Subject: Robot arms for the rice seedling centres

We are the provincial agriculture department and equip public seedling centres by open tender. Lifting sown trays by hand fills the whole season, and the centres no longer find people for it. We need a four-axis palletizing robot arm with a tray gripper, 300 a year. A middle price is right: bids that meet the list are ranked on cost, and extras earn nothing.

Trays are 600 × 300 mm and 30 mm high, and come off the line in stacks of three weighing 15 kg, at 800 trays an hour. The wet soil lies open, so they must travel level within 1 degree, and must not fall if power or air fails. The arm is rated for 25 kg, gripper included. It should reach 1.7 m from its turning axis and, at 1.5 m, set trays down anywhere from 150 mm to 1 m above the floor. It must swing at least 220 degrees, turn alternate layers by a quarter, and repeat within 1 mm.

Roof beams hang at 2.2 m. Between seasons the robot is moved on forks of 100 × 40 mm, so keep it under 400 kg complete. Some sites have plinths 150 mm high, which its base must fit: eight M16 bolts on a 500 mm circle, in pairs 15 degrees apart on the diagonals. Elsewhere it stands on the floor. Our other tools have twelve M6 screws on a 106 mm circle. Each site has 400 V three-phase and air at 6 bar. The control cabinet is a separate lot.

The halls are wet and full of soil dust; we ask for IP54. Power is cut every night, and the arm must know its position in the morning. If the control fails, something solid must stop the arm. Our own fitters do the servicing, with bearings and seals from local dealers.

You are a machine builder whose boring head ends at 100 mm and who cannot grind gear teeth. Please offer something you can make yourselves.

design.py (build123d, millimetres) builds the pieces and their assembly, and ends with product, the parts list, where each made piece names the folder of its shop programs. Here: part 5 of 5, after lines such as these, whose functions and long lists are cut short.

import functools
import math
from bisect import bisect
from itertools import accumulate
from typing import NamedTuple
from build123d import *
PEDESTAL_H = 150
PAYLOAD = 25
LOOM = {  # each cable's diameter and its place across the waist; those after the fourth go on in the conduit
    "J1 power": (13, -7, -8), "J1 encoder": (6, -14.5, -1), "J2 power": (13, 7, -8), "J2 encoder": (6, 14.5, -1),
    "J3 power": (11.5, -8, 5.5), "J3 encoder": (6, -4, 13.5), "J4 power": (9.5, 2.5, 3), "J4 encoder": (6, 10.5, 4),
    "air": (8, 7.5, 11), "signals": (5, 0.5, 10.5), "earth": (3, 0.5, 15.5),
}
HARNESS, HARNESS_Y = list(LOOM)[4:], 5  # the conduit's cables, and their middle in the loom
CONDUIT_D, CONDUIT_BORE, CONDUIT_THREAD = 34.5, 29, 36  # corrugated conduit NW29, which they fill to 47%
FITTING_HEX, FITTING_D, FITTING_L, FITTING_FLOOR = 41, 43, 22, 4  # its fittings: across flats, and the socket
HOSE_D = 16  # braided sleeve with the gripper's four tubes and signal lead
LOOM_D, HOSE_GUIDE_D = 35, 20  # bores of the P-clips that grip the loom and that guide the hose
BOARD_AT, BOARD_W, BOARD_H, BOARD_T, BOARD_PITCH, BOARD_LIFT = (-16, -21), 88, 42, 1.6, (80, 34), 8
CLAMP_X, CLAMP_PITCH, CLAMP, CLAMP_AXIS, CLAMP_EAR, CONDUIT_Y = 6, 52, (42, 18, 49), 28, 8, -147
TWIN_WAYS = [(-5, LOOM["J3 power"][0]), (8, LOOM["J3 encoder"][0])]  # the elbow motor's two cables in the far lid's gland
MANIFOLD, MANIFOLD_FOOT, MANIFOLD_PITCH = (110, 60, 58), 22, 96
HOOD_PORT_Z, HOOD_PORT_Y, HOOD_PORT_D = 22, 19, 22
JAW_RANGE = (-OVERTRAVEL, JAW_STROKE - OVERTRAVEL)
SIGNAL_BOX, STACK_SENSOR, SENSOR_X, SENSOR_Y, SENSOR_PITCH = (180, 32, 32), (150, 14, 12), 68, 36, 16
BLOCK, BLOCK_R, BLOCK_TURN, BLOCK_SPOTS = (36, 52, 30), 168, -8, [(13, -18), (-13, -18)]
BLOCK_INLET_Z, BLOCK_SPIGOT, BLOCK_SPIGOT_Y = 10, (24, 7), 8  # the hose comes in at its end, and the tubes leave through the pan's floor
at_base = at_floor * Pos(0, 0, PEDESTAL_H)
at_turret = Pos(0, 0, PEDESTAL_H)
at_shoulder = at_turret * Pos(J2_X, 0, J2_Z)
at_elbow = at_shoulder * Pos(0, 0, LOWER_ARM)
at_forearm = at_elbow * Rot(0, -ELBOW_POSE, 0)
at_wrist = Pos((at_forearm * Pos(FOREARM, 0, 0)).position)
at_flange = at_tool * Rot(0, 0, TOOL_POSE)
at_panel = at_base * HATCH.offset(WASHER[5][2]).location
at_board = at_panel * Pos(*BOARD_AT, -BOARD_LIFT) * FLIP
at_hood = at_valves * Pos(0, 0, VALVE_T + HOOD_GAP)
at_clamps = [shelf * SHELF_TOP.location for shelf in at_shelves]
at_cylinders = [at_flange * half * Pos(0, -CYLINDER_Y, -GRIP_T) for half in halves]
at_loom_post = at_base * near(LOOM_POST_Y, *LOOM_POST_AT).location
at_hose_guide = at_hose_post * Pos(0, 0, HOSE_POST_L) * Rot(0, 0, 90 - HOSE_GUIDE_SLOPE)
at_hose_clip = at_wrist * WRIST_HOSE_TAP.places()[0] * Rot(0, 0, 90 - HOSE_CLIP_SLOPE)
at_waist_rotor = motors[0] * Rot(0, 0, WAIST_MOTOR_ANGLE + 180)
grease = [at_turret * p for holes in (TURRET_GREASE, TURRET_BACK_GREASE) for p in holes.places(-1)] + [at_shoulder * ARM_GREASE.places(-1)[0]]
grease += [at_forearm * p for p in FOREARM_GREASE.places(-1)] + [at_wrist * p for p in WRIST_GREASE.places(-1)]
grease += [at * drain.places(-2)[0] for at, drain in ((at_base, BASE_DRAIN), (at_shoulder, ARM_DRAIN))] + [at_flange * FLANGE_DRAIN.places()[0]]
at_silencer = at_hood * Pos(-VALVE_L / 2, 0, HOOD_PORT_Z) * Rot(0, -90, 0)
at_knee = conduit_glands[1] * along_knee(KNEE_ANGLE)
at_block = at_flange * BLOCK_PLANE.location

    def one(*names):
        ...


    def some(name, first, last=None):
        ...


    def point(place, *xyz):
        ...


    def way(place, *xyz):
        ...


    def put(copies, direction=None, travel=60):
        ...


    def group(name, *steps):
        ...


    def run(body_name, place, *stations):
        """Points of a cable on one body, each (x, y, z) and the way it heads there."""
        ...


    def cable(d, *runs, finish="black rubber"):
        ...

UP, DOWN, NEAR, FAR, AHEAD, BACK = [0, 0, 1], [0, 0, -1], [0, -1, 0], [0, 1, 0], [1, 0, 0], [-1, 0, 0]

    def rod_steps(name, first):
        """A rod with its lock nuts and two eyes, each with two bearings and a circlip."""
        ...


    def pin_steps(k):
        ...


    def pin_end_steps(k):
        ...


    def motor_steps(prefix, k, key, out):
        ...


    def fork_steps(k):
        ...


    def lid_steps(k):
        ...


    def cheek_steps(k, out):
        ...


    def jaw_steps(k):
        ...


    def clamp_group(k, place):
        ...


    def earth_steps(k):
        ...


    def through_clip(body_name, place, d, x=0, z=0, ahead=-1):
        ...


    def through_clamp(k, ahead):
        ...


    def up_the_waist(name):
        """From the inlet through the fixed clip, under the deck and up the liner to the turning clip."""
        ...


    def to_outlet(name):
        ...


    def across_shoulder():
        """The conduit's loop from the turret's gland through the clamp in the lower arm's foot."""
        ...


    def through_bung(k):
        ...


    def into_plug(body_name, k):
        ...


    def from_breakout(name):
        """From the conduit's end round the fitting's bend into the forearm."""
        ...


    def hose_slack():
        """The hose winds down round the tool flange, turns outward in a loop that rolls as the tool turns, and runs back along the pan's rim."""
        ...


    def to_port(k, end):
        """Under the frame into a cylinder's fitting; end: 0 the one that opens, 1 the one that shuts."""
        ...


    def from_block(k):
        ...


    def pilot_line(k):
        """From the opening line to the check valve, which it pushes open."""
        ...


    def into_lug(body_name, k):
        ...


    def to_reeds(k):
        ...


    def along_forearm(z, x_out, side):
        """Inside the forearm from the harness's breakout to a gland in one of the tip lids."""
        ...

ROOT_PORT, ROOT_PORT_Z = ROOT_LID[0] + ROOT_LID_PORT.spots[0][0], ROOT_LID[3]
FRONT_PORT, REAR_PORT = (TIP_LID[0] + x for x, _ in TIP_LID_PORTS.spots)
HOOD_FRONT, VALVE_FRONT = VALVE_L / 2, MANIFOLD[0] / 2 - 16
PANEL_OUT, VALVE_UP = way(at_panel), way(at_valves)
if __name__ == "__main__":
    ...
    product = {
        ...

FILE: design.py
        # Rated: motor torque x ratio x 0.8, or the reducer's rating if that is less. Peak: the reducer's start and stop torque. Jaws: the cylinder's pull at 6 bar.
        # At full reach the controller ramps the shoulder at 220 degrees/s2 at most, which keeps the waist's main bearing within its 2450 N m; an emergency stop may use its 4900.
        "drives": [
            {"joint": "waist", "by": ["Large stator-1", "Large rotor-1"], "rated": 980, "peak": 2450, "speed": 136, "brake": True},
            {"joint": "shoulder", "by": ["Large stator-2", "Large rotor-2"], "rated": 1400, "peak": 4000, "speed": 135, "brake": True},
            {"joint": "elbow", "by": ["Elbow stator-1", "Elbow rotor-1"], "rated": 600, "peak": 1500, "speed": 118, "brake": True},
            {"joint": "tool", "by": ["Tool stator-1", "Tool rotor-1"], "rated": 150, "peak": 410, "speed": 222, "brake": True},
            *[{"joint": side, "by": [f"Cylinder-{k}", f"Piston-{k}"], "rated": 415, "peak": 415, "speed": 200} for k, side in ((1, "near jaw"), (2, "far jaw"))],
        ],
        "tools": [{"on": "Tool flange-1", "at": point(at_flange), "payload_kg": PAYLOAD}],
        # Supplies, all from the cabinet (left out) through the inlet, whose power contacts bear 40 A (J1, J2) and 16 A (J3, J4); the fuses are the cabinet's:
        #   400 V three-phase, one servo drive for each motor: J1 and J2 9 A (27 peak) on 4 x 2.5 mm2, J3 4.5 A (14 peak) on 4 x 1.5, J4 2.5 A (8 peak) on 4 x 0.75.
        #   24 V 4 A for the brakes, one relay output each, on a pair in that motor's power cable; the two-channel stop circuit cuts the drives and drops these relays.
        #   5 V 0.3 A for each encoder from its drive, on a shielded cable; the battery board's 3.6 V keeps the turn counts when the power is off.
        #   24 V 1 A from the I/O board for two valves (outputs) and the reed switches, pressure switch and stack sensor (inputs), on the signal cable.
        #   Air at 6 bar on a Ø8 tube, through the connector plate to the valves, and from each valve to both ends of its cylinder.
        #   Without power the valves stay as they are; without air, or with a tube torn off, the check valves keep the jaws shut.
        #   Protective earth goes from the inlet to a lug on the connector plate and one on the base, in the harness to one on the lower arm, and with each power cable to its motor's flange.
        # The loom crosses the waist in the tube's liner, and twists over the 385 between a clip in the base and one in the turret.
        # J1 and J2 leave it through the bung; J3, J4, signals, air and earth go on in the conduit, which has 410 free across the shoulder and 590 across the elbow.
        "cables": [
            cable(32, run("base", at_base, ((-350, 0, 92), BACK), ((-372, 0, 92), BACK), ((-490, 0, -12), (-0.2, 0, -1)), ((-620, 0, 17 - PEDESTAL_H), BACK)), finish="light grey plastic"),
            cable(3, run("base", at_panel, ((26, 24, -14), DOWN), ((38, 24, -28), AHEAD), ((50, 22, -16), UP)), into_lug("base", 0), finish="green plastic"),
            cable(3, run("base", at_panel, ((-36, 32, -14), DOWN)), run("base", at_base, ((-140, 58, 66), (1, 0.1, -0.2)), ((-92, 72, 70), (1, 0, 0.3))), into_lug("base", 1), finish="green plastic"),
            cable(3, run("base", at_panel, ((-37, 10, -16), DOWN), ((-37, -2, -32), NEAR), ((-37, -12, -BOARD_LIFT - BOARD_T), UP))),
            *[
                cable(LOOM[name][0], up_the_waist(name), run("turret", at_turret, *inside), through_bung(k), run("turret", at_turret, *outside), into_plug("turret", k))
                for k, (name, inside, outside) in enumerate((
                    ("J1 power", [((7, -37, 341), (0.8, -0.4, 1)), ((84, -24, 336), (0.6, 0.5, -1))], [((140, 98, 340), (0.4, 0.4, 1))]),
                    ("J1 encoder", [((-16, -20, 308), (0.2, -1, 0.4)), ((29, -37, 307), (1, 0.4, -0.1))], [((98, 80, 354), (0.6, 0.4, 1)), ((115, 98, 394), (0.2, 0.4, 1))]),
                    ("J2 power", [((27, -31, 319), (1, -0.7, 0.5)), ((94, -24, 301), (0.5, 0.9, -1))], [((180, 156, 237), (0.9, 1, -0.2))]),
                    ("J2 encoder", [((39, -7, 299), (1, -0.2, -0.1))], [((187, 201, 265), (0.7, 1, 0))]),
                ))
            ],
            *[cable(LOOM[name][0], up_the_waist(name), to_outlet(name)) for name in HARNESS if name != "earth"],
            cable(
                LOOM["earth"][0], up_the_waist("earth"), to_outlet("earth"), across_shoulder()[2:],
                run("lower arm", at_shoulder, ((-12, -150, 156), (-1, 0.3, 0)), ((-32, -140, 122), DOWN), ((-16, -131, 99), (1, 0.4, 0))), into_lug("lower arm", 2), finish="green plastic",
            ),
            cable(
                CONDUIT_D, across_shoulder(), run("lower arm", at_shoulder, ((CLAMP_X, CONDUIT_Y + 2, 195), UP), ((CLAMP_X, CONDUIT_Y + 2, 656), UP)), through_clamp(1, 1),
                run("lower arm", at_elbow, ((80, -314, -62), (1, -1, 0))), run("forearm", at_elbow, ((246, -303, -82), (0.75, 1, -0.3))),
                run("forearm", at_knee, ((0, 0, FITTING_L), DOWN), ((0, 0, FITTING_FLOOR), DOWN)),
            ),
            *[
                cable(d, from_breakout(name), run("forearm", at_forearm, *(((ROOT_PORT + x, depth, ROOT_PORT_Z), FAR) for depth in (44, 84)), ((ROOT_PORT - 56, y, 0), BACK)), into_plug("forearm", k))
                for name, (x, d), y, k in zip(HARNESS, TWIN_WAYS, (170, 211), (4, 5))
            ],
            cable(LOOM["J4 power"][0], from_breakout("J4 power"), along_forearm(-16, FRONT_PORT, 1), run("wrist", at_wrist, ((-10, 140, -12), AHEAD), ((95, 160, 50), (0.4, 0, 1))), into_plug("wrist", 6)),
            cable(LOOM["J4 encoder"][0], from_breakout("J4 encoder"), along_forearm(-2, REAR_PORT, 1), run("wrist", at_wrist, ((-20, 160, -4), AHEAD), ((100, 178, 70), (0.3, 0, 1))), into_plug("wrist", 7)),
            cable(
                LOOM["air"][0], from_breakout("air"), along_forearm(18, REAR_PORT, -1), run("forearm", at_forearm, ((570, -112, 14), (-1, 0, 0.3))),
                run("forearm", at_hood, ((HOOD_FRONT + 8, -HOOD_PORT_Y, HOOD_PORT_Z - 3), BACK), ((VALVE_FRONT, -HOOD_PORT_Y, HOOD_PORT_Z + 4), BACK)),
            ),
            cable(
                LOOM["signals"][0], from_breakout("signals"), along_forearm(7, FRONT_PORT, -1), run("forearm", at_forearm, ((600, -124, 22), (-1, 0, 0.3))),
                run("forearm", at_hood, ((HOOD_FRONT + 8, -HOOD_PORT_Y, HOOD_PORT_Z + 4.5), BACK), ((VALVE_FRONT, -HOOD_PORT_Y, HOOD_PORT_Z + 16), BACK)),
            ),
            cable(
                HOSE_D, run("forearm", at_hood, ((VALVE_FRONT, HOOD_PORT_Y, HOOD_PORT_Z + 8), AHEAD), ((HOOD_FRONT - 4, HOOD_PORT_Y, HOOD_PORT_Z), AHEAD), ((HOOD_FRONT + 4, HOOD_PORT_Y, HOOD_PORT_Z), AHEAD)),
                run("forearm", at_forearm, ((525, -39, 52), (1, -0.4, -0.3))), through_clip("forearm", at_hose_guide, HOSE_GUIDE_D),
                through_clip("wrist", at_hose_clip, HOSE_D), hose_slack(), run("gripper", at_block, ((0, -BLOCK[1] / 2, BLOCK_INLET_Z), FAR), ((0, 0, BLOCK_INLET_Z), FAR)),
            ),
            cable(8, run("forearm", at_hood, ((-MANIFOLD[0] / 2, 18, 12), BACK), ((-80, 16, 15), (-1, -0.2, 0.2)), ((10 - HOOD_FRONT, 0, HOOD_PORT_Z), BACK))),
            cable(6, from_block(1), run("gripper", at_flange, ((-126, 24, -34), (1, -0.2, 0)), ((-36, -30, -42), (0.5, -1, 0))), to_port(0, 0)),
            cable(6, from_block(4), run("gripper", at_flange, ((-128, 30, -42), AHEAD), ((-14, -20, -42), (0.6, -1, 0))), to_port(0, 1)),

            cable(6, from_block(2), run("gripper", at_flange, ((-128, 36, -34), AHEAD), ((-40, 42, -36), (1, 0.3, 0))), to_port(1, 0)),
            cable(6, from_block(3), run("gripper", at_flange, ((-128, 40, -42), AHEAD), ((-48, 52, -46), (1, 0.4, 0))), to_port(1, 1)),
            *[cable(4, pilot_line(k)) for k in range(2)],
            cable(3, run("gripper", at_flange, ((-SENSOR_X + SENSOR_PITCH, -SENSOR_Y - 8, -22), AHEAD)), to_reeds(0)),
            cable(3, run("gripper", at_flange, ((-SENSOR_X + SENSOR_PITCH, -SENSOR_Y + 8, -22), AHEAD), ((-14, 44, -23), (0.1, 1, 0))), to_reeds(1)),
            cable(5, from_block(0), run("gripper", at_flange, ((-BLOCK_R, -4, -28), NEAR), ((-BLOCK_R, SIGNAL_BOX[1] / 2 - SENSOR_Y, -28), NEAR))),
            cable(4, run("gripper", at_flange, ((-SENSOR_X + SENSOR_PITCH, -SENSOR_Y, -22), AHEAD), ((20, 0, -20), FAR), ((SENSOR_X - SENSOR_PITCH, SENSOR_Y, -18), AHEAD))),
        ],
        "order": [
            put(some("Pedestal foot", 1, 4)), put(some("Pedestal leg", 1, 4), UP), *(put(some("Pedestal rail", k), UP) for k in range(1, 5)), put(one("Pedestal top"), UP),
            *(put(some(name, 1, 4), UP, 40) for name in ("Floor anchor", "Anchor washer", "Anchor nut")),
            group("waist reducer", put(one("Waist case", "Waist carrier", "Waist sun")), put(one("Waist case ring"), UP, 100), put(one("Waist carrier ring"), DOWN, 10), put(one("Carrier dowel"), DOWN, 20), put(one("Centre wheel"), UP), put(some("Wheel screw", 1, 6), UP), put(one("Sun bearing inner", "Sun bearing outer"), UP)),
            group(
                "turret", put(one("Turret")), put(one("Tube seal"), DOWN, 100), put(["@waist reducer"], DOWN, 100),
                put(some("Waist case screw", 1, 14), DOWN), put(one("Waist stop pin"), DOWN), put(one("Waist stop sleeve"), DOWN), put(some("Grease plug", 1, 2), UP, 20), put(["Grease plug-3"], FAR, 20), put(one("Cable bung"), FAR, 20),
            ),
            group("loom post", put(one("Loom post")), *(put(one(name), way(at_loom_post), 20) for name in ("Loom clip", "Clip screw"))),
            group(
                "base", put(one("Base")), put(one("Cable tube"), UP, 70), put(one("Tube liner"), UP, 170), put(["Grease plug-7"], way(grease[6]), 20), put(["@turret"], UP, 160),
                put(some("Waist carrier screw", 1, 9), DOWN, 140), *earth_steps(1), {"put": ["@loom post"], "path": [way(at_base, 0, -20, 0), way(at_base, -160, 0, 0)]}, put(one("Post screw"), way(at_loom_post, 0, 0, -1), 30),
                {"put": ["Loom clip-2"], "path": [[0, -8, 0], [8, 0, 0], [0, -90, 0]]}, put(["Clip screw-2"], NEAR, 100),
            ),
            put(["@base"], UP), put(some("Base washer", 1, 8), UP, 20), put(some("Base bolt", 1, 8), UP),
            *fork_steps(0), *fork_steps(1),
            group(
                "panel", put(one("Connector plate")), put(one("Inlet housing", "Inlet hood"), PANEL_OUT, 40), put(some("Inlet screw", 1, 4), PANEL_OUT, 90), put(one("Cable gland"), PANEL_OUT, 20),
                *earth_steps(0), *(put(copies, way(at_board), 40) for copies in (some("Board spacer", 1, 4), one("Battery board"), some("Board screw", 1, 4))),
            ),
            put(one("Connector gasket"), PANEL_OUT), put(some("Panel washer", 1, 6), PANEL_OUT), put(["@panel"], PANEL_OUT), put(some("Panel screw", 1, 6), PANEL_OUT, 30),
            group("waist motor", *motor_steps("Large", 1, "Motor key-1", way(at_waist_rotor, 1, 0, 0)), put(one("Waist pinion"), DOWN), put(one("Pinion screw"), way(at_waist_rotor, 1, 0, 0), 15)),
            put(["@waist motor"], UP, 340), put(some("Motor screw", 1, 4), UP, 300), put(some("Motor plug", 1, 2), AHEAD, 15),
            group("shoulder reducer", put(one("Shoulder case", "Shoulder carrier")), put(["Carrier dowel-2"], NEAR, 20)),
            put(one("Input seal"), FAR), put(one("Shoulder case ring"), NEAR), put(["@shoulder reducer"], NEAR, 100), put(some("Shoulder case screw", 1, 16), NEAR),
            group("shoulder motor", *motor_steps("Large", 2, "Motor key-2", DOWN), put(one("Shoulder input"), NEAR), put(one("Input screw"), NEAR)),
            put(["@shoulder motor"], FAR, 120), put(some("Motor screw", 5, 8), FAR, 260), put(some("Motor plug", 3, 4), DOWN, 15),
            group("bracket", put(one("Rod bracket")), *pin_steps(1)),
            put(some("Dowel", 1, 2), NEAR, 20), put(["@bracket"], NEAR), put(some("Bracket screw", 1, 4), NEAR),
            *(put(copies, NEAR, 20) for copies in (one("Outlet plate"), some("Outlet screw", 1, 4), one("Conduit gland"))),
            *(clamp_group(k, place) for k, place in enumerate(at_clamps, 1)),
            group(
                "lower arm", put(one("Lower arm")), put(some("Stop pin", 1, 2), FAR), put(some("Stop sleeve", 1, 2), FAR), put(["Grease plug-8"], way(grease[7]), 20),
                *earth_steps(2),
            ),
            put(one("Shoulder carrier ring"), NEAR), put(["@lower arm"], NEAR, 80), put(some("Shoulder carrier screw", 1, 18), NEAR, 90), put(["Grease plug-4"], NEAR, 70),
            put(["@clamp 1"], NEAR, 80), put(["@clamp 2"], NEAR, 80), put(some("Shelf screw", 1, 4), NEAR, 90),
            group("elbow motor", *motor_steps("Elbow", 1, "Motor key-3", way(at_forearm, 1, 0, 0)), put(one("Elbow input"), NEAR), put(["Input screw-2"], NEAR)),
            group(
                "valve hood", put(one("Valve hood")), *(put(some("Hood stay", k), way(at_hood, 0, 0, -1), 70) for k in (1, 2)), put(["Stay screw-1", "Stay screw-3"], NEAR, 20), put(["Stay screw-2", "Stay screw-4"], FAR, 20),
                put(some("Grommet", 1, 2), way(at_hood, 1, 0, 0), 10), put(one("Silencer"), way(at_silencer), 20), put(one("Silencer nut"), way(at_hood, 1, 0, 0), 20),
            ),
            group("elbow reducer", put(one("Elbow case", "Elbow carrier")), put(["Carrier dowel-3"], NEAR, 20)),
            group(
                "forearm", put(one("Forearm")), put(some("Tilt stop pin", 1, 2), NEAR, 80), put(some("Tilt stop sleeve", 1, 2), NEAR, 30),
                put(["Input seal-2"], FAR), put(one("Elbow case ring"), NEAR), put(["@elbow reducer"], NEAR, 80), put(some("Elbow case screw", 1, 16), NEAR),
                put(one("Elbow carrier ring"), NEAR), put(["@elbow motor"], FAR, 120), put(some("Motor screw", 9, 12), FAR, 220), put(some("Motor plug", 5, 6), way(at_forearm, 1, 0, 0), 15),
                *(step for k in range(4) for step in lid_steps(k)),
                *(put(copies, VALVE_UP, 100) for copies in (["Grease plug-5"], one("Valve plate"), some("Valve plate screw", 1, 4), one("Valve manifold"), some("Manifold screw", 1, 2), some("Hood post", 1, 2), ["@valve hood"], some("Hood screw", 1, 2))),
            ),
            put(["@forearm"], FAR, 130), put(one("Elbow stub"), NEAR, 90), put(some("Elbow carrier screw", 1, 9), NEAR, 100),
            group("tool motor", *motor_steps("Tool", 1, "Tool key-1", FAR), put(one("Tool input"), DOWN), put(one("Tool input screw"), DOWN)),
            group("tool reducer", put(one("Tool case", "Tool carrier")), put(one("Flange dowel"), DOWN)),
            group(
                "wrist", put(one("Wrist")), *pin_steps(4), put(one("Tool seal"), UP, 40), put(["Grease plug-6"], UP, 30), put(one("Tool case ring"), DOWN), put(["@tool reducer"], DOWN),
                put(some("Tool case screw", 1, 16), DOWN), put(["@tool motor"], UP, 250), put(some("Tool motor screw", 1, 4), UP, 200), put(some("Motor plug", 7, 8), FAR, 15),
                put(one("Tool carrier ring"), DOWN), put(one("Tool flange"), DOWN), put(some("Flange screw", 1, 6), DOWN), put(["Grease plug-9"], way(grease[8]), 20),
            ),
            put(["@wrist"], way(at_forearm, 1, 0, 0), 100), put(one("Wrist shaft"), NEAR, 140), put(one("Shaft screw"), DOWN, 40),
            *cheek_steps(1, NEAR), *cheek_steps(2, FAR),
            *(put(copies, NEAR, 30) for copies in (one("Hose post"), one("Hose guide", "Hose clip"), some("Clip screw", 3, 4))),
            *rod_steps("Rear rod", 1), *rod_steps("Upper rod", 3),
            put(["@rear rod"], NEAR, 80), *pin_end_steps(1), put(["@upper rod"], NEAR, 80), *pin_end_steps(4),
            group("elbow plate", put(one("Elbow plate")), *(put(copies, NEAR) for copies in (one("Needle bearing inner", "Needle bearing outer"), one("Hub spacer"), one("Pivot bearing inner", "Pivot bearing outer")))),
            put(["@elbow plate"], NEAR), put(one("Stub washer"), NEAR, 20), put(one("Stub screw"), NEAR, 30), put(one("Hub shim"), NEAR, 20), put(one("Bearing cap"), NEAR, 20), put(some("Cap screw", 1, 3), NEAR, 30),
            *pin_steps(2), *pin_end_steps(2), *pin_steps(3), *pin_end_steps(3),
            *(group(f"cylinder {k}", put([f"Cylinder-{k}", f"Piston-{k}"]), put(some("Check valve", k), way(place, 0, 1, 0), 20)) for k, place in enumerate(at_cylinders, 1)),
            group("pan", put(one("Hose pan")), put(one("Feed block"), UP, 40), put(some("Block screw", 1, 2), DOWN, 20)),
            group(
                "gripper", put(one("Gripper frame")), put(one("Centring ring"), UP, 10), put(some("Bush block", 1, 8), DOWN), put(["@cylinder 1"], DOWN), put(["@cylinder 2"], DOWN),
                put(some("Frame screw", 1, 40), UP, 30), *jaw_steps(0), *jaw_steps(1), put(one("Signal box", "Stack sensor"), DOWN), put(some("Frame screw", 41, 44), UP, 30), put(["@pan"], UP), put(some("Pan screw", 1, 4), UP, 40),
            ),
            put(["@gripper"], DOWN, 80), put(some("Gripper screw", 1, 12), DOWN, 40),
        ],
        "show": [
            {"move": {"waist": 60, "shoulder": 8, "elbow": 14, "tool": -60, "near jaw": JAW_RANGE[1], "far jaw": JAW_RANGE[1]}, "seconds": 1.2},
            {"move": {"shoulder": 24, "elbow": 4}, "seconds": 0.7},
            {"move": {"near jaw": 0, "far jaw": 0}, "seconds": 0.4},
            {"move": {"shoulder": 0, "elbow": 14}, "seconds": 0.7},
            {"move": {"waist": -72, "tool": 162}, "seconds": 1.4},
            {"move": {"shoulder": 38, "elbow": 6}, "seconds": 0.9},
            {"move": {"near jaw": JAW_RANGE[1], "far jaw": JAW_RANGE[1]}, "seconds": 0.4},
            {"move": {"waist": 0, "shoulder": 0, "elbow": 0, "tool": 0, "near jaw": 0, "far jaw": 0}, "seconds": 1.3},
        ],
        "carries": [{"on": ["Jaw-1", "Jaw-2"], "newtons": 170}],  # a stack of trays: the payload less the gripper, and a tenth to spare
        "stands": False,
        "mounted": some("Pedestal foot", 1, 4) + some("Floor anchor", 1, 4),
        "spec": {"grams": 358000, "mates": [["Tool flange-1", "PCD 106"], ["Base-1", "PCD 500"]]},
    }
